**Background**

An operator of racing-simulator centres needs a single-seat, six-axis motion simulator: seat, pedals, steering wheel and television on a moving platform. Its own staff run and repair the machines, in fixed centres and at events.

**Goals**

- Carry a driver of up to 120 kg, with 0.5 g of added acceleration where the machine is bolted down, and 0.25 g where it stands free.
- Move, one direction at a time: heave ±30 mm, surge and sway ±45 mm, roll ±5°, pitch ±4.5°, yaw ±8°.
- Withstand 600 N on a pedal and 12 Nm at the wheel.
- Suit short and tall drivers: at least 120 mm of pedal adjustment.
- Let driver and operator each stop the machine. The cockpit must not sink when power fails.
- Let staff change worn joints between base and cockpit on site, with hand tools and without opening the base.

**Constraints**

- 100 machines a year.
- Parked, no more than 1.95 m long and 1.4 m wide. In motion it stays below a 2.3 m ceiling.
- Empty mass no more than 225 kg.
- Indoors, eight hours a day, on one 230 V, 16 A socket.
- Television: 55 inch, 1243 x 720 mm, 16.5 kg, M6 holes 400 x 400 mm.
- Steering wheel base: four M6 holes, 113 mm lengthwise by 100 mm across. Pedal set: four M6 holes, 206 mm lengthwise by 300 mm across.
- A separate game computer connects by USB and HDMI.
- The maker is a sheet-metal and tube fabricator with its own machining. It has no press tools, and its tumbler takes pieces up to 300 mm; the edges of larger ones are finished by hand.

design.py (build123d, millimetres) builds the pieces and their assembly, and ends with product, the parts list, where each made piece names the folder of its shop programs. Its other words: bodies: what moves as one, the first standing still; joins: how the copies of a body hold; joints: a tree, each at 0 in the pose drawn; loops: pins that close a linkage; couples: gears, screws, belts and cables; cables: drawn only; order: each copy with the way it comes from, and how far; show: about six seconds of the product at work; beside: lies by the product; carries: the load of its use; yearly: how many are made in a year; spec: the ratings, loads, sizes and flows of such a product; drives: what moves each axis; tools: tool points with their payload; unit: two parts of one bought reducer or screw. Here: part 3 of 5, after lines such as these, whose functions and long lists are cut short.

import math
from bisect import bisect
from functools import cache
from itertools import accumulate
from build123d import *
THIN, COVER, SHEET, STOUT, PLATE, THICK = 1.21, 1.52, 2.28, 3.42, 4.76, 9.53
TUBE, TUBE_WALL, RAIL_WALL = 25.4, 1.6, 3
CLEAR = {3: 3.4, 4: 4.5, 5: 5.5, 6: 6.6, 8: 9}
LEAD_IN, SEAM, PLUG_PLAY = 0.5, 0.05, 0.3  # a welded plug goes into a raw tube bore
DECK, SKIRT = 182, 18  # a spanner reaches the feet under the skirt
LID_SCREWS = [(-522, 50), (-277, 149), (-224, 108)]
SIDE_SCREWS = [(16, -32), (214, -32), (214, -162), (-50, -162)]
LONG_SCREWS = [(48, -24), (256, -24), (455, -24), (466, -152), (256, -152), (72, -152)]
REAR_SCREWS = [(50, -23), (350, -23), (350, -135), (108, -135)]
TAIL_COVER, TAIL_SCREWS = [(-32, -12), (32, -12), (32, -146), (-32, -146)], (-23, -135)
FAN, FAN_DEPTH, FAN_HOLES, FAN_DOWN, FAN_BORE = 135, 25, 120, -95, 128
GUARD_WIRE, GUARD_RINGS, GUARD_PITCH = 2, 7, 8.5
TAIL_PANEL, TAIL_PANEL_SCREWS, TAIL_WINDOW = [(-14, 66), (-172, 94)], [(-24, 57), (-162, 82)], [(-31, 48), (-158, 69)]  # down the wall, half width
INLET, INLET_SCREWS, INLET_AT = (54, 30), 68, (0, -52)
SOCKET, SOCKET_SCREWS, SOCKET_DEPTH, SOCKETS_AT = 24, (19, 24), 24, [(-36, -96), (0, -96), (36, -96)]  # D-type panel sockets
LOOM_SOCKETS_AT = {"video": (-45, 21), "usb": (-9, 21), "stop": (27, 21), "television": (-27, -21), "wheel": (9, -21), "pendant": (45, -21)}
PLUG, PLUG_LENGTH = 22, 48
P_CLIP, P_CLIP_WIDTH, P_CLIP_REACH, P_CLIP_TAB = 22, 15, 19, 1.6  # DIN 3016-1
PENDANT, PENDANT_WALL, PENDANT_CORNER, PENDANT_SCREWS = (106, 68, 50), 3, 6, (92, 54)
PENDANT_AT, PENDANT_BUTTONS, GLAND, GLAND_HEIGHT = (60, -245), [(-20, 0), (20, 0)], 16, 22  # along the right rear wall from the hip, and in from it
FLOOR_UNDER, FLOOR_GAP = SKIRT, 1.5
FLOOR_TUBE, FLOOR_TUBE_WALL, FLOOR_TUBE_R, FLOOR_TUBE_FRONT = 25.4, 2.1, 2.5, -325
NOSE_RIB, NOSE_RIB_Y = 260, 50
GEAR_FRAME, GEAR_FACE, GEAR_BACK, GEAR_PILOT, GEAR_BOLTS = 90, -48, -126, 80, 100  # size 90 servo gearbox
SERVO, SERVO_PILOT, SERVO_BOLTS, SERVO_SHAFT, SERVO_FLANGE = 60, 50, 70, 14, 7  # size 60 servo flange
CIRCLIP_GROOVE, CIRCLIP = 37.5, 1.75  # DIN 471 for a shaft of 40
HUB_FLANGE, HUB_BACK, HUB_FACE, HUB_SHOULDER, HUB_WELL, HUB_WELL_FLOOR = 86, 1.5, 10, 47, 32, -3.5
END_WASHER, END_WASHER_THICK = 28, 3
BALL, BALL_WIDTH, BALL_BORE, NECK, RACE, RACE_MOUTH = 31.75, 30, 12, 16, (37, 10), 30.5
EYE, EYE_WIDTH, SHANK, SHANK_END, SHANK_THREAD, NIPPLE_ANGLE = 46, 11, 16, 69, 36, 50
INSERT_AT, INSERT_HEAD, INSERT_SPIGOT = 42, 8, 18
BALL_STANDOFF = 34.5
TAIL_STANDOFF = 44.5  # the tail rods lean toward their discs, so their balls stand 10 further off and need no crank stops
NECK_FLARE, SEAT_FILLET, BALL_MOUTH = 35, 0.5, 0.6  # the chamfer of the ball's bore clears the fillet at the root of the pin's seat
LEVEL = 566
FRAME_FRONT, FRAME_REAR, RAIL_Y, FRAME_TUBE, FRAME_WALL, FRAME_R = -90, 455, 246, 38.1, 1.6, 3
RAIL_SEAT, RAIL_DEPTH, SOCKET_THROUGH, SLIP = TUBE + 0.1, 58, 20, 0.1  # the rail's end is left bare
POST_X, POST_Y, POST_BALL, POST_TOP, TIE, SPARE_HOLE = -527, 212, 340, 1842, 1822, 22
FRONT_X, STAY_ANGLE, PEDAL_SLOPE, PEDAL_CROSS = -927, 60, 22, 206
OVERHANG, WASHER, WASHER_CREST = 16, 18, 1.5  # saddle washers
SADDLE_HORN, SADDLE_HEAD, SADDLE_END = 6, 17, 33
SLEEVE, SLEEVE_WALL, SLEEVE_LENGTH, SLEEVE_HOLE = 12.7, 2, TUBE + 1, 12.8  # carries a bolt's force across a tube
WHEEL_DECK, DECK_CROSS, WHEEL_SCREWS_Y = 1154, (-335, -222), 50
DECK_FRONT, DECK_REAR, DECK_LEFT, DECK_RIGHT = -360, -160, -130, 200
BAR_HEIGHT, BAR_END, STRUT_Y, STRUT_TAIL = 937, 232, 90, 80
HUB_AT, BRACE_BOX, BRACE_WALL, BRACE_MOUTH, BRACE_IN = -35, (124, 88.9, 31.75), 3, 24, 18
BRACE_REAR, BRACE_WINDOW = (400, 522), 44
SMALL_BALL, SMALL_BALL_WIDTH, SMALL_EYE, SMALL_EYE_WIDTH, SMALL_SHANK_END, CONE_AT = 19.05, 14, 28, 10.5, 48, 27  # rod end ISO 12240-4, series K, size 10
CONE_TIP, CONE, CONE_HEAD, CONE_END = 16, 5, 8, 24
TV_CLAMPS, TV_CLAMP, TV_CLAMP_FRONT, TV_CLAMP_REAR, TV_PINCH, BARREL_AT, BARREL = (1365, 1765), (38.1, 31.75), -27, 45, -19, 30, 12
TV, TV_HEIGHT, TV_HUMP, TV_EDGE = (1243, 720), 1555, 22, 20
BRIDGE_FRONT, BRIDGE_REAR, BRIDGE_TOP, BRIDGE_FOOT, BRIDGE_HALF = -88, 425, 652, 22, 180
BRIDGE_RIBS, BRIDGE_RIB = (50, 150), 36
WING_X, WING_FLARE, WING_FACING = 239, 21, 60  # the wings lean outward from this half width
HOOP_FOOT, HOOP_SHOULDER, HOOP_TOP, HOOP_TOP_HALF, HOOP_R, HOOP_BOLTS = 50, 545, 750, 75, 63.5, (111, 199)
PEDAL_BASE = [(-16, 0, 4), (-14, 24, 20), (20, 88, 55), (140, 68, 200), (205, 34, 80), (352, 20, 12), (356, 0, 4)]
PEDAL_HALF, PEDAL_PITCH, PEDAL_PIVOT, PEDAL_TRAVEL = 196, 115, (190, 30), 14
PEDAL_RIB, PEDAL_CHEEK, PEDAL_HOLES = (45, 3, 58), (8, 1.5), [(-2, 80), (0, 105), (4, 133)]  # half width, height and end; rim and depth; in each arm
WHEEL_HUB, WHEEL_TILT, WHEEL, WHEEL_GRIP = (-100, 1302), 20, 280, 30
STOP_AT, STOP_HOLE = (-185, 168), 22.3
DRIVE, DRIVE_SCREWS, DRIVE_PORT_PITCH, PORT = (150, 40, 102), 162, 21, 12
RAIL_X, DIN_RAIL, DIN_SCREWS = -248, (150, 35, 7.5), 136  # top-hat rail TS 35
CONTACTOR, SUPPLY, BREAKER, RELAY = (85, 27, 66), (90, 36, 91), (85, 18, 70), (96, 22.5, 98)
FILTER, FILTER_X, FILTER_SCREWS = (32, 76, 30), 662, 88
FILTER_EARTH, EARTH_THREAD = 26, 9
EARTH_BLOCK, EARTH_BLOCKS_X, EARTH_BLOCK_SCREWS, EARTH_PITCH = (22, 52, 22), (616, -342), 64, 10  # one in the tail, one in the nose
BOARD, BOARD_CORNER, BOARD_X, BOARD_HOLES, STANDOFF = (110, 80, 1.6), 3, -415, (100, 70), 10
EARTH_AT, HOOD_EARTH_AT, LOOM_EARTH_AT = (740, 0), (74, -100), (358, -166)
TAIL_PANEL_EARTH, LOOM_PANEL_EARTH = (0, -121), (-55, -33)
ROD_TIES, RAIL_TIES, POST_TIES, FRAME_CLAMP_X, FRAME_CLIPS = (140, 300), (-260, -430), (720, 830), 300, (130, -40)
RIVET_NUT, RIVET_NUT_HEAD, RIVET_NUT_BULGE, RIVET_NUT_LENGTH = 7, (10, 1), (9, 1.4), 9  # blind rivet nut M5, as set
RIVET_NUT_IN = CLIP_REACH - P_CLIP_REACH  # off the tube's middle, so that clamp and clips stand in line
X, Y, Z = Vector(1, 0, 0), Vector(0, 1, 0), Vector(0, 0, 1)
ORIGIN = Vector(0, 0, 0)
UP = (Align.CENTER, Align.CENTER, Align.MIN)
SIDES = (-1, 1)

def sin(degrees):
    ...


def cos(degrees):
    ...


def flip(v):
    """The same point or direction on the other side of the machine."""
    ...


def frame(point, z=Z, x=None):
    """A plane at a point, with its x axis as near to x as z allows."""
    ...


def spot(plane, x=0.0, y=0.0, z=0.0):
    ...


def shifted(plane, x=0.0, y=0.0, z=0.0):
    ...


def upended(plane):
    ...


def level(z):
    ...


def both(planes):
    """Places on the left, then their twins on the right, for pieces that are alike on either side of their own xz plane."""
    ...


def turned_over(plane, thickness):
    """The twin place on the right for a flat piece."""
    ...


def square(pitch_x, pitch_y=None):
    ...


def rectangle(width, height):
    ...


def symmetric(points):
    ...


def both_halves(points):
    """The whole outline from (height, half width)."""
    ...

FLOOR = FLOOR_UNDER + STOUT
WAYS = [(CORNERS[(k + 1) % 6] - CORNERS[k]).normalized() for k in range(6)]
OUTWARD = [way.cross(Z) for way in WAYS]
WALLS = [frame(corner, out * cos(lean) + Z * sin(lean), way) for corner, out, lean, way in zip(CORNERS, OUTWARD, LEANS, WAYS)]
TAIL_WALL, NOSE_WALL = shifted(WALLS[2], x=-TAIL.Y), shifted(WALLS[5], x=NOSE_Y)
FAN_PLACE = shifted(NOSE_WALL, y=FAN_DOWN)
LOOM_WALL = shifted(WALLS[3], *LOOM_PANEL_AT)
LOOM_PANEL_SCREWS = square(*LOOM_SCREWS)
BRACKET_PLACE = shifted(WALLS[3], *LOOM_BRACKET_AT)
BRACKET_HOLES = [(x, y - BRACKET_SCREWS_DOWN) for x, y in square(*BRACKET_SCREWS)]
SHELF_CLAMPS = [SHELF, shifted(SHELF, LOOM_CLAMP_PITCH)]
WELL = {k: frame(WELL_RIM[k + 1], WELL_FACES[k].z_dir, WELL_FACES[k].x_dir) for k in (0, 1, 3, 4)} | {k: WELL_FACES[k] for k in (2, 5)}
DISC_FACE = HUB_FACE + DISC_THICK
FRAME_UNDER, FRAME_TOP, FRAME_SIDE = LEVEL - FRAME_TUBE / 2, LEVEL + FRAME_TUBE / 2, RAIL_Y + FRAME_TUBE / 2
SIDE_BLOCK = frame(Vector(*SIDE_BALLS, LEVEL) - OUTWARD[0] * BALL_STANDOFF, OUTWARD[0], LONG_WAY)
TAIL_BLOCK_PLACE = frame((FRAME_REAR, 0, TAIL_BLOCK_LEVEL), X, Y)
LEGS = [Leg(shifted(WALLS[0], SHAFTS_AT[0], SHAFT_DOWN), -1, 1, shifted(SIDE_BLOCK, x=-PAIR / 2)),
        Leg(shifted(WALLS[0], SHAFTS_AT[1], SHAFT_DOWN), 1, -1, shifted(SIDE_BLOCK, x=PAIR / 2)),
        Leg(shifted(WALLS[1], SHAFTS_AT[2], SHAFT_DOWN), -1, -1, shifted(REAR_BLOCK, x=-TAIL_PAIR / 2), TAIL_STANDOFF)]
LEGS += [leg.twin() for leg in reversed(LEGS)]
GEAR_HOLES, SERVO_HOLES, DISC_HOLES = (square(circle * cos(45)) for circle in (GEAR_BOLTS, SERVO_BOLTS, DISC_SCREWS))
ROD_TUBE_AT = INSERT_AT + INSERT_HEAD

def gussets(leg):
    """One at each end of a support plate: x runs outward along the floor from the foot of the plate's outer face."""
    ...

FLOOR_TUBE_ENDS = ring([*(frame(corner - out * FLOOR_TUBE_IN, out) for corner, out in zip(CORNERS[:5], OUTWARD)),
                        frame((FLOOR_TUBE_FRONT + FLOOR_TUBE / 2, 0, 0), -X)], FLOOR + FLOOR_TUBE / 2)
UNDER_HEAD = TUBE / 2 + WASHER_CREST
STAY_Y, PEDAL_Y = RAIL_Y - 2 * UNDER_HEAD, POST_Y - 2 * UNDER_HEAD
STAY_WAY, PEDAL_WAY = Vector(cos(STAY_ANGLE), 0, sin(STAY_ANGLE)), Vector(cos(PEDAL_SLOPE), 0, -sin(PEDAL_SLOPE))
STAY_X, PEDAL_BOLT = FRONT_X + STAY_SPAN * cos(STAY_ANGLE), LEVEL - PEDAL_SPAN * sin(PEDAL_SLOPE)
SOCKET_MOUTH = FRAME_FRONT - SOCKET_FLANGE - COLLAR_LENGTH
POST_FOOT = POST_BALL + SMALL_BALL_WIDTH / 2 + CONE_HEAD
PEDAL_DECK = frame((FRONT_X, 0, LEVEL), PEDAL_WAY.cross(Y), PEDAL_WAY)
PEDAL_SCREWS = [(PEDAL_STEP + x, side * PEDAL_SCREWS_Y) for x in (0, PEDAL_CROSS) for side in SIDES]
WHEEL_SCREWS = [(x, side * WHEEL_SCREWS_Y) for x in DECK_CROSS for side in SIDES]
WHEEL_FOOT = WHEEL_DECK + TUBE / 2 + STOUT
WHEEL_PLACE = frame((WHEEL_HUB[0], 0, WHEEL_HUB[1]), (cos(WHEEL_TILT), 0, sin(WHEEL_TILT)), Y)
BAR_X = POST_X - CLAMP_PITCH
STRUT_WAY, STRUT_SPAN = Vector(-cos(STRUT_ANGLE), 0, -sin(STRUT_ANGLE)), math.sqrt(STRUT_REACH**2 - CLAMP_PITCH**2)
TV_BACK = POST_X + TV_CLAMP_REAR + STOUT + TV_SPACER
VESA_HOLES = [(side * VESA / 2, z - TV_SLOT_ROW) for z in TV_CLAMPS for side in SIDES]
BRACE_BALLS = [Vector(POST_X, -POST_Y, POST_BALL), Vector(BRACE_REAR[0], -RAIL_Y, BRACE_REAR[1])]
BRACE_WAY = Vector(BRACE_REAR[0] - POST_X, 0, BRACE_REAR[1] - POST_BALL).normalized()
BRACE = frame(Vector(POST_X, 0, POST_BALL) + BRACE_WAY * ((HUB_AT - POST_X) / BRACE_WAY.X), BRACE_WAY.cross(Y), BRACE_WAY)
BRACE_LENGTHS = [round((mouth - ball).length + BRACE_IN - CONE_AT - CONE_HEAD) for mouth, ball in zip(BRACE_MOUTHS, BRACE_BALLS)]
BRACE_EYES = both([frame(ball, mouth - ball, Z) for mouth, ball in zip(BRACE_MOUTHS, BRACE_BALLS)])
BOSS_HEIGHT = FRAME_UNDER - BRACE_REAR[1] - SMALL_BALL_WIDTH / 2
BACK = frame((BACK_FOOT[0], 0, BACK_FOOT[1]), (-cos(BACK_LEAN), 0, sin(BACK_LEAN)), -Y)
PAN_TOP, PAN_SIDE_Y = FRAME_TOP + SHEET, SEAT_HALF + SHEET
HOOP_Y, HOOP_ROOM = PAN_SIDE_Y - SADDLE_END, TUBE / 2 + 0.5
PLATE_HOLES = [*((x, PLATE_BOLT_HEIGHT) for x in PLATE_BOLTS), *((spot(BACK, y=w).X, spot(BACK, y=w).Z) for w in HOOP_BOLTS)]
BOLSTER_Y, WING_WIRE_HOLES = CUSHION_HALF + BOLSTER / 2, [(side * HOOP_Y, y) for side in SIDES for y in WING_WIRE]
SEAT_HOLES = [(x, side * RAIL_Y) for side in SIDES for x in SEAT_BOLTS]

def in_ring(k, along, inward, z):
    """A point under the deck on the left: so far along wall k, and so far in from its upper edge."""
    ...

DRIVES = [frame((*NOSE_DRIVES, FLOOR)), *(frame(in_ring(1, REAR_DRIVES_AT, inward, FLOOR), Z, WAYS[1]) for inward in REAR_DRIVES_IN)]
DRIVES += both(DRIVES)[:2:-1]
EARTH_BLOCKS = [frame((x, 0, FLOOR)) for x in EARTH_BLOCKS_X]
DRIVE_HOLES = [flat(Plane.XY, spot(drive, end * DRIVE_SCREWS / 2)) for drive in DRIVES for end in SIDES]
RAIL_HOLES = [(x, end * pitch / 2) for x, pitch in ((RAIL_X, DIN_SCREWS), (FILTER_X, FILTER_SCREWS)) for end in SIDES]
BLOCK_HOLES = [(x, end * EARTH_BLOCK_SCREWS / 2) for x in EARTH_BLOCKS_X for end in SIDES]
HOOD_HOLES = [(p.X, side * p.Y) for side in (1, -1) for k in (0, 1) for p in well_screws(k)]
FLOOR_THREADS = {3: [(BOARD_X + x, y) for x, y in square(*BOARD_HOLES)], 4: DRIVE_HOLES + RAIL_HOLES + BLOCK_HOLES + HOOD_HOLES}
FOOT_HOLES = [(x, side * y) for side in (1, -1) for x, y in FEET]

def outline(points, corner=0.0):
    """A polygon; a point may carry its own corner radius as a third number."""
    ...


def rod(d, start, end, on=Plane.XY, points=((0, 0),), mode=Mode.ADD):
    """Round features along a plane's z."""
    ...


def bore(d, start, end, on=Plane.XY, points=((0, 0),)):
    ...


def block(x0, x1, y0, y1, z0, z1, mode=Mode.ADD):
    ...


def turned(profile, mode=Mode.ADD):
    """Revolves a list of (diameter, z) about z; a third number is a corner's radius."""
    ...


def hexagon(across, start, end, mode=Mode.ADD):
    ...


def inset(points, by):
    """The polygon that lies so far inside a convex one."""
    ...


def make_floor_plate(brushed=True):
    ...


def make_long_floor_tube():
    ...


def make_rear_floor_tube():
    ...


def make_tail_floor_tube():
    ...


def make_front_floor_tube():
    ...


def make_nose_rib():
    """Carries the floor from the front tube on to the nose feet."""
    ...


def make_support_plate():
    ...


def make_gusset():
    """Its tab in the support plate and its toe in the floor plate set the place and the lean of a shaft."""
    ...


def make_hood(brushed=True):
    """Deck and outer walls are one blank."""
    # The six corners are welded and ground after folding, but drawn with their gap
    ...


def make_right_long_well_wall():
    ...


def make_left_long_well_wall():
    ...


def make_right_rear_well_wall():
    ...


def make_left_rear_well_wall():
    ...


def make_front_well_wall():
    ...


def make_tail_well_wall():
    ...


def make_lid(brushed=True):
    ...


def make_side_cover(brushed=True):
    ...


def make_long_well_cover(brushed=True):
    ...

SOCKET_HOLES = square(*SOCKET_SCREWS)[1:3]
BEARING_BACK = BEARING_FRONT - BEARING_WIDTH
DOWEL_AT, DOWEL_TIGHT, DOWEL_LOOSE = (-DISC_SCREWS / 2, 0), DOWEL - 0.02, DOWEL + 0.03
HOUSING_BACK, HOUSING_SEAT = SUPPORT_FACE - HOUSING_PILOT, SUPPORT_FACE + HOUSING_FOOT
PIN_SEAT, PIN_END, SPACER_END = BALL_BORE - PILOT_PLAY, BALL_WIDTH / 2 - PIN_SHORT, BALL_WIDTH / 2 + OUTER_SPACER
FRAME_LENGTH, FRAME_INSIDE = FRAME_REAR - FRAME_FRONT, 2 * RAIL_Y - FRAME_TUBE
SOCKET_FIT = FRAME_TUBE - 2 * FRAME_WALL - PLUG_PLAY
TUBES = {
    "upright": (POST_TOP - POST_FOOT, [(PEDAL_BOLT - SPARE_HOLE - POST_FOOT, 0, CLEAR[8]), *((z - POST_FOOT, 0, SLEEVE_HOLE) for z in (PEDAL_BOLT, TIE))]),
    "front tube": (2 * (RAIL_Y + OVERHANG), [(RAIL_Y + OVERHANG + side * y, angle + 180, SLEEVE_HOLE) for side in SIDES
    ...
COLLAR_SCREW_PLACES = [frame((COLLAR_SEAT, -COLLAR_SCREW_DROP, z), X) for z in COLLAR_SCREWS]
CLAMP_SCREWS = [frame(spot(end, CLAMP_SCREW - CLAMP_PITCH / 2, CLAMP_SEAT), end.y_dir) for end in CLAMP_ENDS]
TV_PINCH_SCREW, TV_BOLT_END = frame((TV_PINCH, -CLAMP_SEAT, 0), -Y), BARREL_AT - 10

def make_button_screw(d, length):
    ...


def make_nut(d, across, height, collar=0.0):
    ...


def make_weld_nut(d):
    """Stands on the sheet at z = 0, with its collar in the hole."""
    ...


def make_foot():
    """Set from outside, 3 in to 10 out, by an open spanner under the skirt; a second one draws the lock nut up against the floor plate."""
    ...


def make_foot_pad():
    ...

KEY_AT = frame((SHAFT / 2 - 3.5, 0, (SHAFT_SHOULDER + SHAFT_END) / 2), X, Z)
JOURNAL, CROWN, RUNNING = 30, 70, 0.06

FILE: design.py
@cache
def make_necked_ball():
    """The ball of a push rod's end, in one piece with its two necks."""
    hole, half, c = BALL_BORE + 0.02, BALL_WIDTH / 2, BALL_MOUTH
    with BuildPart() as inner:
        Sphere(BALL / 2)
        rod(NECK, -half, half)
        turned([(hole + 2 * c, -half), (EYE, -half), (EYE, half), (hole + 2 * c, half), (hole, half - c), (hole, c - half)], Mode.INTERSECT)
    return inner.part


@cache
def make_tube_cap():
    with BuildPart() as cap:
        turned([(0, 3), (TUBE - 4, 3), (TUBE, 1.5), (TUBE, 0), (20, 0), (20, -9), (17.6, -9), (17.6, 1.5), (0, 1.5)])
        for z in (-3, -5.5, -8):  # ribs that bend in the tube
            turned([(19, z), (TUBE - 2 * TUBE_WALL + 0.4, z), (TUBE - 2 * TUBE_WALL + 0.4, z + 0.6), (19, z + 0.6)])
    return cap.part


@cache
def make_frame_insert():
    with BuildPart() as insert:
        with BuildSketch():
            RectangleRounded(FRAME_TUBE, FRAME_TUBE, FRAME_R)
        extrude(amount=3)
        with BuildSketch():
            RectangleRounded(SOCKET_FIT, SOCKET_FIT, FRAME_R)
        extrude(amount=-20)
        bore(8, -20, 3)
    return insert.part


@cache
def make_barrel_nut():
    with BuildPart() as nut:
        rod(BARREL, -15, 15, frame(ORIGIN, Y))
        bore(8, -BARREL, BARREL)
        for end in SIDES:
            block(-0.6, 0.6, end * 13.5, end * 15, -BARREL, BARREL, Mode.SUBTRACT)
    return nut.part


@cache
def make_fan():
    """z = 0 lies on the inside of the nose."""
    with BuildPart() as fan:
        with BuildSketch():
            RectangleRounded(FAN, FAN, 7)
            Circle(FAN_BORE / 2 + 1, mode=Mode.SUBTRACT)
        extrude(amount=-FAN_DEPTH)
        bore(4, -FAN_DEPTH, 0, points=square(FAN_HOLES))
        rod(44, -FAN_DEPTH, -2)
        with Locations((0, 0, 1.5 - FAN_DEPTH)):
            for angle in (45, 135):
                Box(FAN_BORE + 6, 5, 3, rotation=(0, 0, angle))
        with Locations((0, 0, -11)):
            with PolarLocations(40, 7):
                Box(42, 28, 1.5, rotation=(30, 0, 0))
    return fan.part


@cache
def make_fan_guard():
    with BuildPart() as guard:
        for k in range(GUARD_RINGS):
            with Locations((0, 0, GUARD_WIRE / 2 + 1)):
                Torus(FAN_BORE / 2 - 2 - k * GUARD_PITCH, GUARD_WIRE / 2)
        with Locations((0, 0, GUARD_WIRE + 1.2)):
            for angle in (45, 135):
                Box(FAN_HOLES / cos(45) - 8, 4, 1.6, rotation=(0, 0, angle))
        rod(10, 0, 3, points=square(FAN_HOLES))
        bore(8, 3, 6, points=square(FAN_HOLES))
        bore(CLEAR[4], 0, 3, points=square(FAN_HOLES))
    return guard.part


@cache
def make_mains_inlet():
    with BuildPart() as inlet:
        with BuildSketch():
            RectangleRounded(INLET_SCREWS + 12, INLET[1] + 8, 4)
        extrude(amount=3)
        with BuildSketch():
            RectangleRounded(*INLET, 2)
        extrude(amount=-30)
        block(-25, 4, -11, 11, -17, 3, Mode.SUBTRACT)  # IEC 60320 C20
        for x, y in ((-17, -4), (-4, -4), (-10.5, 4)):
            block(x - 2.5, x + 2.5, y - 1, y + 1, -17, -2)
        block(10, 23, -10, 10, 3, 7)
        bore(CLEAR[4], 0, 3, points=[(side * INLET_SCREWS / 2, 0) for side in SIDES])
    return inlet.part


@cache
def make_panel_socket():
    """Mounted from behind: z = 0 lies on the inside of the panel."""
    with BuildPart() as socket:
        with BuildSketch():
            RectangleRounded(26, 31, 3.5)
        extrude(amount=-6)
        rod(SOCKET - 0.4, -SOCKET_DEPTH, COVER)
        block(-6.5, 6.5, -4, 4, -8, COVER, Mode.SUBTRACT)
        block(-7, 7, -4, 4, -8, -5, Mode.SUBTRACT)
        bore(3, -6, 0, points=SOCKET_HOLES)
    return socket.part


@cache
def make_plug():
    """Latched in a panel socket: z = 0 lies on the outside of the panel."""
    with BuildPart() as plug:
        turned([(0, 0), (PLUG, 0), (PLUG, PLUG_LENGTH - 16), (10, PLUG_LENGTH), (0, PLUG_LENGTH)])
        block(-6.45, 6.45, -3.95, 3.95, -8 - COVER, 0)
        extrude(Plane.XZ * outline(both_halves([(-8 - COVER, 6.45), (-5.05 - COVER, 6.95)])), 2, both=True)  # latches
    return plug.part


DRIVE_PORTS = {name: (k - 3) * DRIVE_PORT_PITCH for k, name in enumerate(("mains in", "mains out", "bus in", "bus out", "encoder", "power"))}
DRIVE_EARTH, FILTER_EARTH_PLACE = frame((3 * DRIVE_PORT_PITCH, 0, DRIVE[2])), frame((0, FILTER_EARTH, FILTER[2]), Z, -X)


@cache
def make_servo_drive():
    length, width, height = DRIVE
    with BuildPart() as drive:
        Box(length, width, height, align=UP)
        Box(DRIVE_SCREWS + 10, width - 14, 3, align=UP)
        with Locations(*[(0, width / 2, z) for z in range(12, height - 8, 10)]):  # cooling fins
            Box(length, 16, 6, mode=Mode.SUBTRACT)
        for x in DRIVE_PORTS.values():
            block(x - 9, x + 9, -7, 7, height, height + PORT)
        bore(CLEAR[4], 0, 3, points=[(side * DRIVE_SCREWS / 2, 0) for side in SIDES])
        bore(4, -EARTH_THREAD, 0, DRIVE_EARTH)
    return drive.part


@cache
def make_din_rail():
    length, width, height = DIN_RAIL
    with BuildPart() as rail:
        half = [(13.5, 0), (13.5, height - 1), (width / 2, height - 1), (width / 2, height), (12.5, height), (12.5, 1)]
        extrude(Plane.XZ * outline([*half, *((-x, z) for x, z in reversed(half))]), length / 2, both=True)
        bore(CLEAR[4], 0, 1, points=[(0, side * DIN_SCREWS / 2) for side in SIDES])
    return rail.part


@cache
def make_rail_device(size):
    """Contactor, supply, breaker or relay: a case with terminal steps, on a foot that clips round the top-hat rail."""
    length, width, height = size
    top = DIN_RAIL[2]
    with BuildPart() as device:
        block(-length / 2, length / 2, -width / 2, width / 2, top - 4, top + height)
        block(-DIN_RAIL[1] / 2, DIN_RAIL[1] / 2, -width, width, top - 1, top, Mode.SUBTRACT)
        block(0.6 - DIN_RAIL[1] / 2, DIN_RAIL[1] / 2 - 0.6, -width, width, 0, top, Mode.SUBTRACT)
        for end in SIDES:
            block(end * (length / 2 - 18), end * length, -width, width, top + height - 12, top + height, Mode.SUBTRACT)
    return device.part


@cache
def make_mains_filter():
    with BuildPart() as can:
        Box(*FILTER, align=UP)
        fillet(can.edges().filter_by(Axis.Z), 4)
        Box(16, FILTER_SCREWS + 10, 1, align=UP)
        bore(CLEAR[4], 0, 1, points=[(0, side * FILTER_SCREWS / 2) for side in SIDES])
        bore(4, -EARTH_THREAD, 0, FILTER_EARTH_PLACE)
    return can.part


@cache
def make_earth_block():
    """Ten push-in ways on one copper bar."""
    height = EARTH_BLOCK[2]
    with BuildPart() as terminals:
        Box(*EARTH_BLOCK, align=UP)
        Box(12, EARTH_BLOCK_SCREWS + 12, 3, align=UP)
        bore(CLEAR[4], 0, 3, points=[(0, side * EARTH_BLOCK_SCREWS / 2) for side in SIDES])
        bore(4, height - 2, height, points=[(side * EARTH_PITCH / 2, k * EARTH_PITCH) for side in SIDES for k in range(-2, 3)])
    return terminals.part


@cache
def make_standoff():
    with BuildPart() as standoff:
        hexagon(5.5, 0, STANDOFF)
        rod(3, -4.5, 0)
        bore(3, STANDOFF - 7, STANDOFF)
    return standoff.part


@cache
def make_earth_lug(screw):
    with BuildPart() as lug:
        rod(2 * screw, 0, 1)
        block(0, screw + 14, -2.5, 2.5, 0, 1)
        block(screw + 4, screw + 14, -2.5, 2.5, 0, 5)
        bore(CLEAR[screw], 0, 1)
    return lug.part


@cache
def make_stop_button():
    with BuildPart() as button:
        turned([(0, -46), (22, -46), (22, 0), (30, 0), (30, 8), (16, 8), (16, 18), (40, 18), (40, 26), (28, 32), (0, 33)])
    return button.part


@cache
def make_reset_button():
    with BuildPart() as button:
        turned([(0, -46), (22, -46), (22, 0), (30, 0), (30, 8), (28, 10), (23, 10), (23, 8), (0, 8)])
    return button.part


GLAND_SEAT = frame((-PENDANT[0] / 2, 0, GLAND_HEIGHT), -X)


@cache
def make_pendant_box():
    """Stands on the operator's desk, or hangs by its eye."""
    length, width, height = PENDANT
    with BuildPart() as box:
        extrude(outline(rectangle(length, width), PENDANT_CORNER), height)
        extrude(level(PENDANT_WALL) * outline(inset(rectangle(length, width), PENDANT_WALL), PENDANT_CORNER - PENDANT_WALL), height, mode=Mode.SUBTRACT)
        rod(10, 0, height, points=square(*PENDANT_SCREWS))
        bore(4, height - 12, height, points=square(*PENDANT_SCREWS))
        rod(GLAND + 8, -8, 0, GLAND_SEAT)
        bore(GLAND, -8, 0, GLAND_SEAT)
        extrude(outline(symmetric([(length / 2 - 6, 12), (length / 2 + 20, 12)]), PENDANT_CORNER), PENDANT_WALL)
        bore(8, 0, PENDANT_WALL, points=[(length / 2 + 10, 0)])
    return box.part


@cache
def make_pendant_lid():
    with BuildPart() as lid:
        extrude(outline(rectangle(*PENDANT[:2]), PENDANT_CORNER), PENDANT_WALL)
        bore(CLEAR[4], 0, PENDANT_WALL, points=square(*PENDANT_SCREWS))
        bore(STOP_HOLE, 0, PENDANT_WALL, points=PENDANT_BUTTONS)
    return lid.part


@cache
def make_gland():
    with BuildPart() as gland:
        turned([(0, -8), (GLAND, -8), (GLAND, 0), (15.2, 0), (15.2, 5.5), (21.2, 5.5), (21.2, 19), (15.2, 25), (0, 25)])
        hexagon(19, 0, 3.5)
        bore(8.8, -8, 25)
    return gland.part


@cache
def make_television():
    """Seen from behind: x to the rider's left, y up, z out of the back, with z = 0 on the hump."""
    width, height = TV
    low = -height / 2
    with BuildPart() as tv:
        with BuildSketch(level(-TV_HUMP - TV_EDGE)):
            RectangleRounded(width, height, 6)
        extrude(amount=TV_EDGE)
        chamfer(tv.faces().sort_by(Axis.Z)[-1].edges(), 4)
        loft([level(-TV_HUMP) * outline([(-572, low + 1), (572, low + 1), (572, 305), (-572, 305)], 20),
              outline([(-525, low + 6), (525, low + 6), (525, 268), (-525, 268)], 14)])
        loft([level(-TV_HUMP - 12) * outline([(-585, low + 4), (-535, low - 16), (535, low - 16), (585, low + 4), (535, low + 30), (-535, low + 30)]),
              level(-4) * outline([(-540, low + 8), (-515, low - 12), (515, low - 12), (540, low + 8), (515, low + 28), (-515, low + 28)])])
        extrude(level(-TV_HUMP + 3) * outline([(445, 205), (600, 205), (600, -252), (205, -252), (205, -135), (445, -135)], 10), TV_HUMP, mode=Mode.SUBTRACT)  # socket bay
        for s in SIDES:  # loudspeakers
            extrude(outline([(s * 190, -322), (s * 490, -322), (s * 490, -262), (s * 190, -262)], 12), 8, taper=35)
        extrude(outline([(240, -110), (432, -110), (432, -18), (395, -18), (395, -4), (240, -4)], 3), -1.5, mode=Mode.SUBTRACT)  # rating plate
        extrude(outline([(-212, -138), (-115, -138), (-115, -58), (-212, -58)], 14), -14, taper=12, mode=Mode.SUBTRACT)  # mains socket
        block(-186, -140, -118, -84, -14, -5)
        extrude(outline([(-80, low - 20), (80, low - 20), (80, low + 14), (-80, low + 14)], 5), -9, mode=Mode.SUBTRACT)  # seat of the table stand
        extrude(outline([(-476, -265), (-464, -265), (-464, 195), (-476, 195)], 5), -5, mode=Mode.SUBTRACT)  # air slot
        for y in range(-110, 111, 36):  # side sockets
            block(435, 446, y - 8, y + 8, -14, -7, Mode.SUBTRACT)
        for x in (235, 258, 281, 345, 368, 410):  # bottom sockets
            rod(9, 0, 12, frame((x, -134, -10), -Y))
        bore(11, -5, 9, points=[*((s * 105, y) for s in SIDES for y in (-246, -335)), (360, -345), (-360, -345), (0, -276), (252, -17), (0, 245), (330, 245), (-330, 245)])
        bore(7, -TV_HUMP, 4 - TV_HUMP, points=[(330, -152), (557, -229), (557, -148), (583, -67), (583, 93), (557, 172)])  # screws in the socket bay
        block(469, 472, -252, -135, 2 - TV_HUMP, 4 - TV_HUMP, Mode.SUBTRACT)  # seam of the socket bay
        bore(7, -TV_HUMP, 4 - TV_HUMP, points=[(470, y) for y in (-126, 6, 145)])
        bore(7, -4, 1, points=[(s * 82, y) for s in SIDES for y in (-243, -333)])  # screws beside those of the table stand
        extrude(level(-TV_HUMP) * outline([(-608, -42), (-592, -42), (-592, -10), (-608, -10)], 6), 5)  # control button
        extrude(outline([(-450, -93), (-325, -93), (-325, -31), (-450, -31)], 3), -1, mode=Mode.SUBTRACT)  # seat of the type label
        for s in SIDES:
            block(s * 115 - 11, s * 115 + 11, -276, -254, -1, 4)  # hook of the table stand
            for x in range(220, 380, 16):  # loudspeaker vents
                block(s * x - 5, s * x + 5, -300, -294, 5, 9, Mode.SUBTRACT)
        bore(10, -TV_HUMP - 3, -TV_HUMP + 1, points=[(s * 596, y) for s in SIDES for y in (-335, 0, 325)])
        bore(6, -14, 0, points=[(x, z - TV_HEIGHT) for x, z in VESA_HOLES])
        block(12 - width / 2, width / 2 - 12, low + 20, -low - 12, -TV_HUMP - TV_EDGE, 3 - TV_HUMP - TV_EDGE, Mode.SUBTRACT)
    return tv.part


@cache
def make_screen():
    width, height = TV
    with BuildPart() as screen:
        block(13.5 - width / 2, width / 2 - 13.5, 21.5 - height / 2, height / 2 - 13.5, 1 - TV_HUMP - TV_EDGE, 3 - TV_HUMP - TV_EDGE)
    return screen.part


@cache
def make_pedal_base():
    (x, z), (half, proud, end), (rim, sunk) = PEDAL_PIVOT, PEDAL_RIB, PEDAL_CHEEK
    with BuildPart() as base:
        extrude(Plane.XZ * outline(PEDAL_BASE), PEDAL_HALF, both=True)
        for face in (0, -1):
            fillet(base.faces().sort_by(Axis.Y)[face].edges(), 3)
        with BuildSketch(Plane.XZ):  # middle rib
            add(outline(PEDAL_BASE))
            offset(amount=proud)
            with Locations((end, 0)):
                Rectangle(PEDAL_HALF, PEDAL_HALF, align=(Align.MAX, Align.MIN), mode=Mode.INTERSECT)
        extrude(amount=half, both=True)
        with BuildSketch(Plane.XZ.offset(PEDAL_HALF), Plane.XZ.offset(-PEDAL_HALF)):  # sunken cheeks
            add(outline(PEDAL_BASE))
            offset(amount=-rim)
        extrude(amount=sunk, both=True, mode=Mode.SUBTRACT)
        for y in (-PEDAL_PITCH, 0, PEDAL_PITCH):
            block(62, x + 18, y - 16.1, y + 16.1, 6, 100, Mode.SUBTRACT)
            rod(8, -17, 17, frame((x, y, z), Y))
        bore(6, 0, 16, points=PEDAL_SCREWS)
    return base.part


PEDAL_PLACES = [frame(spot(PEDAL_DECK, PEDAL_PIVOT[0], y, PEDAL_PIVOT[1] + TUBE / 2 + SHEET), Z, X) for y in (-PEDAL_PITCH, 0, PEDAL_PITCH)]


@cache
def make_pedal_arm():
    with BuildPart() as arm:
        extrude(Plane.XZ * outline([(-12, -12, 10), (14, -12, 10), (22, 60, 60), (16, 152, 4), (2, 152, 4), (-12, 85, 60)]), 16, both=True)
        bore(8 + RUNNING, -16, 16, frame(ORIGIN, Y))
        block(-20, 6, -13, 13, 20, 160, Mode.SUBTRACT)
        bore(5, -16, 16, Plane.XZ, PEDAL_HOLES)
    return arm.part


@cache
def make_pedal_plate():
    with BuildPart() as plate:
        extrude(Plane.XZ * outline([(21.3, 70), (30, 72, 2), (40, 74, 3), (38, 135, 120), (24, 176, 3), (8, 172, 3), (16.2, 149)]), 27, both=True)
        add(make_pedal_arm(), mode=Mode.SUBTRACT)
    return plate.part


@cache
def make_pedal_spring():
    """The red can of the return spring."""
    with BuildPart() as can:
        rod(25.9, -50, 6, frame((0, 0, 98), X))
        rod(18, -64, -50, frame((0, 0, 98), X))
    return can.part


@cache
def make_wheel_base():
    """z = 0 lies on the deck plate."""
    column = frame(WHEEL_PLACE.origin - Z * WHEEL_FOOT, WHEEL_PLACE.z_dir, Y)
    rows = [(-395, 150, 60, 22), (-360, 230, 100, 38), (-280, 262, 132, 48), (-205, 240, 150, 55), (-165, 170, 146, 55)]
    with BuildPart() as base:
        for x, width, height, corner in rows:
            with BuildSketch(Plane.YZ.offset(x)):
                with Locations((0, 6 + height / 2)):
                    RectangleRounded(width, height, corner)
        loft()
        extrude(outline([(DECK_FRONT + 8, -108), (DECK_REAR + 12, -108), (DECK_REAR + 12, 108), (DECK_FRONT + 8, 108)], 14), 30)
        rod(76, -100, -32, column)
        bore(30 + RUNNING, -90, -32, column)
        bore(44, -80.1, -69.9, column)
        bore(6, 0, 16, points=WHEEL_SCREWS)
    return base.part


@cache
def make_wheel_clamp():
    """The jaw of the wheel's table clamp, round the rear edge of the deck plate."""
    with BuildPart() as jaw:
        extrude(Plane.XZ * outline([(0.5, 0), (12, 0), (12, -30, 12), (-16, -50, 14), (-38, -36, 10), (-38, -STOUT), (0.5, -STOUT)]), 15, both=True)
    return jaw.part


@cache
def make_wheel_hub():
    spoke = WHEEL / 2 - WHEEL_GRIP + 2
    with BuildPart() as hub:
        turned([(0, -88), (30, -88), (30, -80), (42, -80), (42, -70), (30, -70), (30, -31), (64, -31), (70, -4), (70, 6), (50, 10), (0, 10)])
        with BuildSketch(level(-2)):
            Rectangle(2 * spoke, 36)
            Rectangle(32, spoke, align=(Align.CENTER, Align.MAX))
        extrude(amount=4)
        add(make_wheel_rim(), mode=Mode.SUBTRACT)
    return hub.part


@cache
def make_wheel_rim():
    with BuildPart() as rim:
        Torus((WHEEL - WHEEL_GRIP) / 2, WHEEL_GRIP / 2)
    return rim.part


# ======================================================================================================================
# Where the copies stand
# ======================================================================================================================
def on(plane, points, z=0.0):
    return [shifted(plane, x, y, z) for x, y in points]


def each_leg(place):
    return [p for leg in LEGS for p in place(leg)]


def floor_tube_place(k, end=0):
    way = WAYS[k] * (-1 if end else 1)
    return frame(FLOOR_TUBE_ENDS[(k + end) % 6] + way * SEAM, way, OUTWARD[k])


def mirrored_well(k):
    return frame(flip(WELL[k].origin), flip(WELL[k].z_dir), -flip(WELL[k].x_dir))


def tee(point, way, across):
    """A saddle plug on the tube through a point, for the tube that leaves it along a way."""
    return frame(point, way, across)


def across(x, y, z, along):
    """The two saddle plugs of a cross tube between tubes at -y and y."""
    return both([tee((x, -y, z), Y, along)])


def clamp_place(a, b, first):
    return frame((Vector(a) + Vector(b)) / 2, Vector(b) - Vector(a), first)


def wing(side):
    """The middle of a facing on the seat back; side 1 is the left."""
    out = BACK.x_dir * (side * cos(WING_FLARE)) - BACK.z_dir * sin(WING_FLARE)
    return frame(spot(BACK, side * WING_X) - out * (WING_FACING / 2), out * side, BACK.y_dir)


def lengthwise(plug, x=None):
    """The tube on a saddle plug; unless told otherwise, its x points outboard."""
    return frame(spot(plug, z=SADDLE_HEAD), plug.z_dir, x or Y * math.copysign(1, plug.origin.Y))


def sleeves(name):
    """The crush sleeves of a kind of tube: x runs along the tube, and z toward the bolt's head."""
    return [frame(spot(tube, z=z), tube.x_dir * cos(angle) + tube.y_dir * sin(angle), tube.z_dir)
            for tube in AT[name] for z, angle, d in TUBES[name.lower()][1] if d == SLEEVE_HOLE]


def on_pins(height):
    """A place on each ball joint's pin, so far beyond the ball's centre."""
    return [seat.offset(standoff + height) for seat, standoff in PINS]


# The saddle plugs of each kind of tube
TEES = {
    "Rail": both([tee((FRONT_X, -RAIL_Y, LEVEL), X, Y)]),
    "Stay": both([tee((FRONT_X, -STAY_Y, LEVEL), STAY_WAY, Y)]),
    "Pedal side tube": both([tee((FRONT_X, -PEDAL_Y, LEVEL), PEDAL_WAY, Y)]),
    "Strut": both([tee((DECK_CROSS[1], -STRUT_Y, WHEEL_DECK), STRUT_WAY, Y)]),
    "Pedal cross tube": both([tee(spot(PEDAL_DECK, PEDAL_CROSS, -PEDAL_Y), Y, PEDAL_WAY)]),
    "Deck cross tube": across(DECK_CROSS[0], RAIL_Y, WHEEL_DECK, X),
    "Strut cross tube": across(DECK_CROSS[1], RAIL_Y, WHEEL_DECK, X),
    "Top tie": across(POST_X, POST_Y, TIE, Z),
}
BOLTED_TEES = [plug for plugs in TEES.values() for plug in plugs]
HOOP_TEES = both([tee(spot(BACK, HOOP_Y, height), -Y, BACK.y_dir) for height in HOOP_BOLTS])
BAR_CLAMPS = [(Vector(BAR_X, y, BAR_HEIGHT), Vector(DECK_CROSS[1], y, WHEEL_DECK) + STRUT_WAY * STRUT_SPAN) for y in (-STRUT_Y, STRUT_Y)]
CROSS_CLAMPS = [*(clamp_place((POST_X, s * POST_Y, z), (POST_X, s * RAIL_Y, z), Z * -s) for z in (LEVEL, WHEEL_DECK) for s in SIDES),
                *(clamp_place((POST_X, s * POST_Y, BAR_HEIGHT), (BAR_X, s * POST_Y, BAR_HEIGHT), Z * s) for s in SIDES),
                *(clamp_place(a, b, Y * s) for (a, b), s in zip(BAR_CLAMPS, SIDES))]
TV_CLAMP_PLACES = [frame((POST_X, s * POST_Y, z), Z * -s, X) for z in TV_CLAMPS for s in SIDES]
TV_PLACE = frame((TV_BACK, 0, TV_HEIGHT), -X, -Y)
POST_FEET = both([frame((POST_X, -POST_Y, POST_FOOT - CONE_HEAD))])
BOSSES = both([frame((BRACE_REAR[0], -RAIL_Y, FRAME_UNDER - BOSS_HEIGHT))])
BRACE_PINS = both([frame(ball) for ball in BRACE_BALLS])
FRAME_ENDS = both([frame((FRAME_REAR + 3, -RAIL_Y, LEVEL), X, Z)])
PINS = each_leg(lambda leg: ((leg.pin, leg.standoff), (leg.seat, BALL_STANDOFF)))
PIN_NAMES = {BALL_STANDOFF: "Joint pin", TAIL_STANDOFF: "Tail pin"}
# A lap joint lies between two crossing tubes: z points outboard, x along the outer tube
LAP_JOINTS = both([frame((STAY_X, UNDER_HEAD - RAIL_Y, WHEEL_DECK), -Y, X)]) + both([frame((POST_X, UNDER_HEAD - POST_Y, PEDAL_BOLT), -Y, Z)])
LAP_WASHERS = [frame(spot(lap, z=z), lap.z_dir * face, way) for lap, inner in zip(LAP_JOINTS, (STAY_WAY, STAY_WAY, PEDAL_WAY, PEDAL_WAY))
               for z, way in ((UNDER_HEAD, lap.x_dir), (-UNDER_HEAD, inner)) for face in (1, -1)]
RAIL_SOCKETS = [frame((SOCKET_MOUTH, s * RAIL_Y, LEVEL), X, Y) for s in SIDES]
WHEEL_HOLES = [frame((x, y, WHEEL_DECK), -Z, Y) for x, y in WHEEL_SCREWS]
SIDE_PLATE_FACE = frame((0, -PAN_SIDE_Y, 0), -Y, X)
DIN_PLACE = frame((RAIL_X, 0, FLOOR))
ON_DIN_RAIL = [CONTACTOR, CONTACTOR, SUPPLY, BREAKER, RELAY]
SECOND, FIRST, LOW_VOLTS, RESIDUAL, SAFETY = range(len(ON_DIN_RAIL))
WIDTHS = [width + SLIP for _, width, _ in ON_DIN_RAIL]
DEVICES = on(DIN_PLACE, [(0, sum(WIDTHS[:k]) + (width - sum(WIDTHS)) / 2) for k, width in enumerate(WIDTHS)])
BOARD_PLACE = frame((BOARD_X, 0, FLOOR + STANDOFF))
SOCKETS = on(TAIL_WALL, SOCKETS_AT)
LOOM_SOCKETS = {name: shifted(LOOM_WALL, *at) for name, at in LOOM_SOCKETS_AT.items()}
LOOM_CLAMPS = [Plane(BRACKET_PLACE.location * clamp.location) for clamp in SHELF_CLAMPS]
RIVET_NUT_PLACE = frame((FRAME_CLAMP_X, RAIL_Y - RIVET_NUT_IN, FRAME_UNDER), -Z)
FRAME_CLAMP = shifted(RIVET_NUT_PLACE, y=P_CLIP_REACH, z=RIVET_NUT_HEAD[1])
PENDANT_PLACE = frame(flip(in_ring(1, *PENDANT_AT, 0)), Z, WAYS[3])
PENDANT_FACE = PENDANT_PLACE.offset(PENDANT[2] + PENDANT_WALL)
STOP_PLACE, (PENDANT_STOP, RESET_PLACE) = frame((*STOP_AT, WHEEL_FOOT)), on(PENDANT_FACE, PENDANT_BUTTONS)
FILTER_PLACE = frame((FILTER_X, 0, FLOOR))
UNIT_LUGS = [*(Plane(drive.location * DRIVE_EARTH.location) for drive in DRIVES), Plane(FILTER_PLACE.location * FILTER_EARTH_PLACE.location)]
# Earth lugs: on the floor plate, inside the hood, outside it, on the tail and loom panels, and on the seat frame
LUGS = [frame((*EARTH_AT, FLOOR), Z, Y), frame(spot(TAIL_WALL, *HOOD_EARTH_AT, -SHEET), -TAIL_WALL.z_dir, TAIL_WALL.y_dir),
        shifted(WALLS[3], *LOOM_EARTH_AT), upended(shifted(TAIL_WALL, *TAIL_PANEL_EARTH)),
        frame(spot(LOOM_WALL, *LOOM_PANEL_EARTH, COVER), LOOM_WALL.z_dir, -LOOM_WALL.y_dir), frame(FRAME_ENDS[1].origin, X, -Z)]
COVER_SCREWS = {"Hood": [*on(level(DECK), symmetric(LID_SCREWS)), *both(on(WALLS[0], SIDE_SCREWS)),
                         *on(TAIL_WALL, both_halves(TAIL_PANEL_SCREWS)), *on(LOOM_WALL, LOOM_PANEL_SCREWS)],
                "Right long well wall": on(WELL[4], LONG_SCREWS), "Left long well wall": both(on(WELL[4], LONG_SCREWS))[len(LONG_SCREWS) :],
                "Right rear well wall": on(WELL[3], REAR_SCREWS), "Left rear well wall": both(on(WELL[3], REAR_SCREWS))[len(REAR_SCREWS) :],
                "Tail well wall": on(WELL[2], [(0, y) for y in TAIL_SCREWS])}
INLET_PLACE = shifted(TAIL_WALL, *INLET_AT, COVER)
INLET_HOLES = on(INLET_PLACE, [(s * INLET_SCREWS / 2, 0) for s in SIDES])
CLINCHED = {**{name: [upended(hole.offset(-SHEET)) for hole in holes] for name, holes in COVER_SCREWS.items()},
            "Tail panel": [upended(hole.offset(-COVER)) for hole in INLET_HOLES]}
CLINCHED["Hood"] += [upended(hole) for hole in on(BRACKET_PLACE, BRACKET_HOLES, -SHEET)]
# The cockpit's conduit is tied behind rod 4, outside the right rail and behind the right upright
CARRIER = LEGS[3]
ON_ROD, ON_RAIL, ON_POST = frame(CARRIER.foot, CARRIER.way, (5, 4, 0)), frame((0, RAIL_Y, LEVEL), X, Y), frame((POST_X, POST_Y, 0), Z, (2, 3, 0))
TUBE_ENDS = {"Upright": both([frame((POST_X, -POST_Y, POST_TOP))]), "Front tube": both([frame((FRONT_X, -RAIL_Y - OVERHANG, LEVEL), -Y)]),
             "Cross bar": both([frame((BAR_X, -BAR_END, BAR_HEIGHT), -Y)]),
             "Deck side tube": [frame((x, s * RAIL_Y, WHEEL_DECK), X * way) for s in SIDES
                                for x, way in ((STAY_X - OVERHANG, -1), (STAY_X - OVERHANG + TUBES["deck side tube"][0], 1))],
             **{name: [shifted(plug, z=SADDLE_HEAD + TUBES[name.lower()][0]) for plug in TEES[name]] for name in ("Stay", "Pedal side tube", "Strut")},
             **{f"{name} brace tube": [eye.offset(CONE_AT + CONE_HEAD + BRACE_LENGTHS[k]) for eye in BRACE_EYES[k::2]] for k, name in enumerate(("Front", "Rear"))}}
COVERS = {"Lid": [level(DECK)], "Side cover": [WALLS[0], turned_over(WALLS[0], COVER)], "Long well cover": [WELL[4], turned_over(WELL[4], COVER)],
          "Rear well cover": [WELL[3], turned_over(WELL[3], COVER)], "Tail well cover": [WELL[2]]}

AT = {
    "Floor plate": [level(FLOOR_UNDER)],
    "Long floor tube": [floor_tube_place(0), floor_tube_place(4, 1)],
    "Rear floor tube": [floor_tube_place(1), floor_tube_place(3, 1)],
    "Tail floor tube": [floor_tube_place(2)],
    "Front floor tube": [floor_tube_place(5)],
    "Nose rib": [frame((FLOOR_TUBE_FRONT, s * NOSE_RIB_Y - PLATE / 2, FLOOR), Y, -X) for s in SIDES],

    "Support plate": [leg.shaft.offset(GEAR_FACE) for leg in LEGS],
    "Gusset": each_leg(gussets),
    "Foot weld nut": on(level(FLOOR), FOOT_HOLES),
    **{name: on(Plane.XY, FOOT_HOLES) for name in ("Foot", "Foot pad")},
    "Foot lock nut": [upended(p) for p in on(level(FLOOR_UNDER), FOOT_HOLES)],
    "Hood": [Plane.XY],
    "Right long well wall": [WELL[4]],
    "Left long well wall": [mirrored_well(4)],
    "Right rear well wall": [WELL[3]],
    "Left rear well wall": [mirrored_well(3)],
    "Front well wall": [WELL[5]],
    "Tail well wall": [WELL[2]],
    "Hood screw": on(level(FLOOR + SHEET), HOOD_HOLES),
    **COVERS,
    "Tail panel": [TAIL_WALL],
    "Loom panel": [LOOM_WALL],
    "Cover screw": [hole.offset(COVER) for holes in COVER_SCREWS.values() for hole in holes],
    "Clinch nut": [nut for nuts in CLINCHED.values() for nut in nuts],
    "Fan": [FAN_PLACE.offset(-SHEET)],
    "Fan guard": [FAN_PLACE],
    "Fan screw": on(FAN_PLACE, square(FAN_HOLES), 3),
    "Mains inlet": [INLET_PLACE],
    "Inlet screw": [hole.offset(3) for hole in INLET_HOLES],
    "USB socket": [*SOCKETS[::2], LOOM_SOCKETS["usb"]],
    "Video socket": [SOCKETS[1], LOOM_SOCKETS["video"]],
    "Mains outlet": [LOOM_SOCKETS["television"], LOOM_SOCKETS["wheel"]],
    "Stop socket": [LOOM_SOCKETS["stop"]],
    "Pendant socket": [LOOM_SOCKETS["pendant"]],
    "Socket screw": [p for socket in (*SOCKETS, *LOOM_SOCKETS.values()) for p in on(socket, SOCKET_HOLES, COVER)],
    **{f"{name} plug": [LOOM_SOCKETS[name.lower()].offset(COVER)] for name in ("USB", "Video", "Stop", "Pendant")},
    "Mains plug": [LOOM_SOCKETS[name].offset(COVER) for name in ("television", "wheel")],
    "Loom bracket": [BRACKET_PLACE],
    "Bracket screw": on(BRACKET_PLACE, BRACKET_HOLES, STOUT),
    "Conduit clamp": [*LOOM_CLAMPS, FRAME_CLAMP],
    "Conduit screw": [shifted(clamp, y=-P_CLIP_REACH, z=P_CLIP_TAB) for clamp in LOOM_CLAMPS],
    "Pendant box": [PENDANT_PLACE],
    "Pendant lid": [PENDANT_PLACE.offset(PENDANT[2])],
    "Pendant screw": on(PENDANT_FACE, square(*PENDANT_SCREWS)),
    "Pendant gland": [Plane(PENDANT_PLACE.location * GLAND_SEAT.location)],
    "Pendant stop button": [PENDANT_STOP],
    "Reset button": [RESET_PLACE],
    "Button nut": [upended(button) for button in on(PENDANT_PLACE, PENDANT_BUTTONS, PENDANT[2])],
    "Servo drive": DRIVES,
    "Drive screw": on(level(FLOOR + 3), DRIVE_HOLES),
    "Top hat rail": [DIN_PLACE],
    "Contactor": [DEVICES[FIRST], DEVICES[SECOND]],
    "Power supply": [DEVICES[LOW_VOLTS]],
    "Residual current breaker": [DEVICES[RESIDUAL]],
    "Safety relay": [DEVICES[SAFETY]],
    "Mains filter": [FILTER_PLACE],
    "Earth terminal block": EARTH_BLOCKS,
    "Block screw": on(level(FLOOR + 3), BLOCK_HOLES),
    "Unit earth lug": UNIT_LUGS,
    "Earth screw": [lug.offset(1) for lug in UNIT_LUGS],
    "Rail screw": on(level(FLOOR + 1), RAIL_HOLES),
    "Standoff": on(level(FLOOR), FLOOR_THREADS[3]),
    "Controller board": [BOARD_PLACE],
    "Board screw": on(BOARD_PLACE, square(*BOARD_HOLES), BOARD[2]),
    "Earth stud": [lug.offset(-sheet) for lug, sheet in zip(LUGS, (STOUT, SHEET, SHEET, COVER, COVER))],
    "Base earth lug": LUGS[:-1],
    "Earth nut": [lug.offset(1) for lug in LUGS[:-1]],
    "Gearbox case": [leg.gearbox for leg in LEGS],
    **{name: [leg.servo for leg in LEGS] for name in ("Gearbox input", "Servo stator", "Servo brake", "Servo encoder", "Servo rotor")},
    "Servo screw": each_leg(lambda leg: on(upended(leg.servo), SERVO_HOLES, SERVO_FLANGE)),
    "Key": [Plane(leg.crank.location * KEY_AT.location) for leg in LEGS],
    "Bearing housing": [leg.shaft for leg in LEGS],
    **{name: [leg.shaft.offset(BEARING_BACK) for leg in LEGS] for name in ("Bearing outer ring", "Bearing inner ring")},
    "Circlip": [leg.crank.offset(BEARING_BACK - CIRCLIP) for leg in LEGS],
    "Housing bolt": each_leg(lambda leg: on(leg.shaft, GEAR_HOLES, HOUSING_SEAT)),
    **{name: [leg.crank for leg in LEGS] for name in ("Gearbox output", "Crank hub", "Crank disc")},
    "End washer": [leg.crank.offset(HUB_WELL_FLOOR) for leg in LEGS],
    "End bolt": [leg.crank.offset(HUB_WELL_FLOOR + END_WASHER_THICK) for leg in LEGS],
    "Dowel": [shifted(leg.crank, *DOWEL_AT, HUB_BACK) for leg in LEGS],
    "Disc screw": each_leg(lambda leg: on(leg.crank, DISC_HOLES, DISC_FACE)),
    **{name: [seat for seat, standoff in PINS if standoff == own] for own, name in PIN_NAMES.items()},
    "Rod end ball": on_pins(0),
    "Outer spacer": [upended(p) for p in on_pins(SPACER_END)],
    "Joint bolt": on_pins(SPACER_END),
    "Rod end": each_leg(lambda leg: leg.eyes),
    "Jam nut": each_leg(lambda leg: (eye.offset(INSERT_AT - 8) for eye in leg.eyes)),
    "Rod insert": each_leg(lambda leg: (eye.offset(INSERT_AT) for eye in leg.eyes)),
    "Rod tube": [leg.eyes[0].offset(ROD_TUBE_AT) for leg in LEGS],
    "Frame side": [frame((FRAME_FRONT, s * RAIL_Y, LEVEL), X, Z) for s in SIDES],
    "Frame cross": [frame((x, -FRAME_INSIDE / 2, LEVEL), Y, Z) for x in (FRAME_FRONT + FRAME_TUBE / 2, FRAME_REAR - FRAME_TUBE / 2)],
    "Side joint block": both([SIDE_BLOCK]),
    "Tail joint block": [TAIL_BLOCK_PLACE],
    "Rail socket": RAIL_SOCKETS,
    "Collar screw": [Plane(socket.location * screw.location) for socket in RAIL_SOCKETS for screw in COLLAR_SCREW_PLACES],
    "Brace boss": BOSSES,
    "Frame insert": [p.offset(-3) for p in FRAME_ENDS],
    "Cockpit earth lug": LUGS[-1:],
    "Frame screw": [FRAME_ENDS[0], FRAME_ENDS[1].offset(1)],
    **{name: [lengthwise(plug) for plug in TEES[name]] for name in ("Rail", "Stay", "Pedal side tube", "Strut")},
    **{name: [lengthwise(TEES[name][0], -TEES[name][0].x_dir if name != "Strut cross tube" else -X)]
       for name in ("Pedal cross tube", "Deck cross tube", "Strut cross tube", "Top tie")},
    "Upright": [frame((POST_X, s * POST_Y, POST_FOOT), Z, Y * s) for s in SIDES],
    "Front tube": [frame((FRONT_X, RAIL_Y + OVERHANG, LEVEL), -Y, X)],
    "Deck side tube": [frame((STAY_X - OVERHANG, s * RAIL_Y, WHEEL_DECK), X, Y * s) for s in SIDES],
    "Cross bar": [frame((BAR_X, -BAR_END, BAR_HEIGHT), Y)],
    "Saddle plug": BOLTED_TEES + HOOP_TEES,
    "Saddle bolt": [upended(plug).offset(UNDER_HEAD) for plug in BOLTED_TEES],
    "Saddle washer": [*map(upended, BOLTED_TEES), *LAP_WASHERS],
    "Lap bolt": [p.offset(2 * UNDER_HEAD) for p in LAP_JOINTS],
    "Lap nut": [upended(p).offset(2 * UNDER_HEAD) for p in LAP_JOINTS],
    "Tube cap": [end for ends in TUBE_ENDS.values() for end in ends],
    "Cross clamp": CROSS_CLAMPS,
    "Pinch screw": [*(Plane(clamp.location * screw.location) for clamp in CROSS_CLAMPS for screw in CLAMP_SCREWS),
                    *(Plane(clamp.location * TV_PINCH_SCREW.location) for clamp in TV_CLAMP_PLACES)],
    "Brace hub": [frame(spot(BRACE, z=(BRACE_BOX[2] - TUBE) / 2 - BRACE_WALL), BRACE_WAY, Y)],
    "Front brace tube": [eye.offset(CONE_AT + CONE_HEAD) for eye in BRACE_EYES[::2]],
    "Rear brace tube": [eye.offset(CONE_AT + CONE_HEAD) for eye in BRACE_EYES[1::2]],
    "Cone plug": [*(eye.offset(CONE_AT) for eye in BRACE_EYES), *POST_FEET],
    "Brace end": BRACE_EYES,
    "Brace end ball": BRACE_PINS,
    "Brace nut": [eye.offset(CONE_AT - 5) for eye in BRACE_EYES],
    "Brace bolt": [upended(p.offset(-SMALL_BALL_WIDTH / 2)) for p in BRACE_PINS],
    "Pedal tray": [PEDAL_DECK.offset(TUBE / 2)],
    "Pedal base": [PEDAL_DECK.offset(TUBE / 2 + SHEET)],
    **{name: PEDAL_PLACES for name in ("Pedal arm", "Pedal plate", "Pedal spring")},
    "Deck plate": [level(WHEEL_FOOT - STOUT)],
    "Wheel base": [level(WHEEL_FOOT)],
    "Wheel clamp": on(level(WHEEL_FOOT), [(DECK_REAR, s * STRUT_Y) for s in SIDES]),
    **{name: [WHEEL_PLACE] for name in ("Wheel hub", "Wheel rim")},
    "Pedal screw": [upended(p) for p in on(PEDAL_DECK, PEDAL_SCREWS, TUBE / 2)],
    "Wheel washer": WHEEL_HOLES,
    "Wheel screw": [hole.offset(UNDER_HEAD) for hole in WHEEL_HOLES],
    "Stop button": [STOP_PLACE],
    "Stop nut": [upended(STOP_PLACE.offset(-STOUT))],
    "Television clamp": TV_CLAMP_PLACES,
    "Barrel nut": [frame(spot(clamp, BARREL_AT), X, Z) for clamp in TV_CLAMP_PLACES],
    "Television rail": [frame((POST_X + TV_CLAMP_REAR, 0, z), X, Y) for z in TV_CLAMPS],
    "Clamp bolt": [frame(spot(clamp, TV_CLAMP_REAR + STOUT), X) for clamp in TV_CLAMP_PLACES],
    "Television spacer": [frame((TV_BACK, y, z), -X) for y, z in VESA_HOLES],
    "Television screw": [frame((POST_X + TV_CLAMP_REAR, y, z), -X) for y, z in VESA_HOLES],
    **{name: [TV_PLACE] for name in ("Television", "Screen")},
    "Seat pan": [level(FRAME_TOP)],
    "Cushion bridge": [level(BRIDGE_TOP - COVER)],
    "Bridge rib": [frame((0, s * y + COVER / 2, BRIDGE_TOP - COVER), -Y, X) for s in SIDES for y in BRIDGE_RIBS],
    "Weld nut": [*on(level(PAN_TOP), SEAT_HOLES), *both([upended(p) for p in on(SIDE_PLATE_FACE, PLATE_HOLES[:4], -SHEET)])],
    "Seat bolt": [upended(p) for p in on(level(FRAME_TOP - FRAME_WALL), SEAT_HOLES)],
    "Seat side plate": [SIDE_PLATE_FACE, turned_over(SIDE_PLATE_FACE, PLATE)],
    "Side plate screw": both(on(SIDE_PLATE_FACE, PLATE_HOLES, PLATE)),
    "Back hoop": [BACK],
    "Back panel": [BACK.offset(-TUBE / 2 - THIN)],
    "Wing wire": [frame(spot(BACK, side * HOOP_Y), BACK.x_dir, BACK.y_dir) for side in SIDES],
    **{name: [BACK] for name in ("Back pad", "Back cover", "Rear cover")},
    **{name: [Plane.XZ] for name in ("Cushion", "Cushion cover")},
    **{name: [Plane.XZ.offset(s * BOLSTER_Y) for s in SIDES] for name in ("Bolster wire", "Thigh bolster", "Bolster cover", "Thigh facing")},
    "Rod tie": [ON_ROD.offset(run) for run in ROD_TIES],
    "Tube tie": [*(ON_RAIL.offset(x) for x in RAIL_TIES), *(ON_POST.offset(z) for z in POST_TIES)],
    "Rivet nut": [RIVET_NUT_PLACE],
    "Upper conduit screw": [shifted(FRAME_CLAMP, y=-P_CLIP_REACH, z=P_CLIP_TAB)],
    "Cable clip": [frame((x, RAIL_Y, FRAME_UNDER)) for x in FRAME_CLIPS],
    "Left back facing": [wing(1)],
    "Right back facing": [wing(-1)],
}
SLEEVED = {name.capitalize(): sleeves(name.capitalize()) for name, (_, holes) in TUBES.items() if holes}
AT["Crush sleeve"] = [sleeve for places in SLEEVED.values() for sleeve in places]


def placed(name, piece):
    return [plane.location * piece for plane in AT[name]]


if __name__ == "__main__":
    assembly = Compound(children=[
        *placed("Floor plate", make_floor_plate()),  # Floor plate
        *placed("Long floor tube", make_long_floor_tube()),  # Long floor tube
        *placed("Rear floor tube", make_rear_floor_tube()),  # Rear floor tube
        *placed("Tail floor tube", make_tail_floor_tube()),  # Tail floor tube
        *placed("Front floor tube", make_front_floor_tube()),  # Front floor tube
        *placed("Nose rib", make_nose_rib()),  # Nose rib
        *placed("Support plate", make_support_plate()),  # Support plate
        *placed("Gusset", make_gusset()),  # Gusset
        *placed("Foot weld nut", make_weld_nut(10)),  # Foot weld nut
        *placed("Foot", make_foot()),  # Foot
        *placed("Foot pad", make_foot_pad()),  # Foot pad
        *placed("Foot lock nut", make_nut(10, 16, 5)),  # Foot lock nut
        *placed("Hood", make_hood()),  # Hood
        *placed("Right long well wall", make_right_long_well_wall()),  # Right long well wall
        *placed("Left long well wall", make_left_long_well_wall()),  # Left long well wall
        *placed("Right rear well wall", make_right_rear_well_wall()),  # Right rear well wall
        *placed("Left rear well wall", make_left_rear_well_wall()),  # Left rear well wall
        *placed("Front well wall", make_front_well_wall()),  # Front well wall
        *placed("Tail well wall", make_tail_well_wall()),  # Tail well wall
        *placed("Hood screw", make_button_screw(4, 6)),  # Hood screw
        *placed("Lid", make_lid()),  # Lid
        *placed("Side cover", make_side_cover()),  # Side cover
        *placed("Long well cover", make_long_well_cover()),  # Long well cover
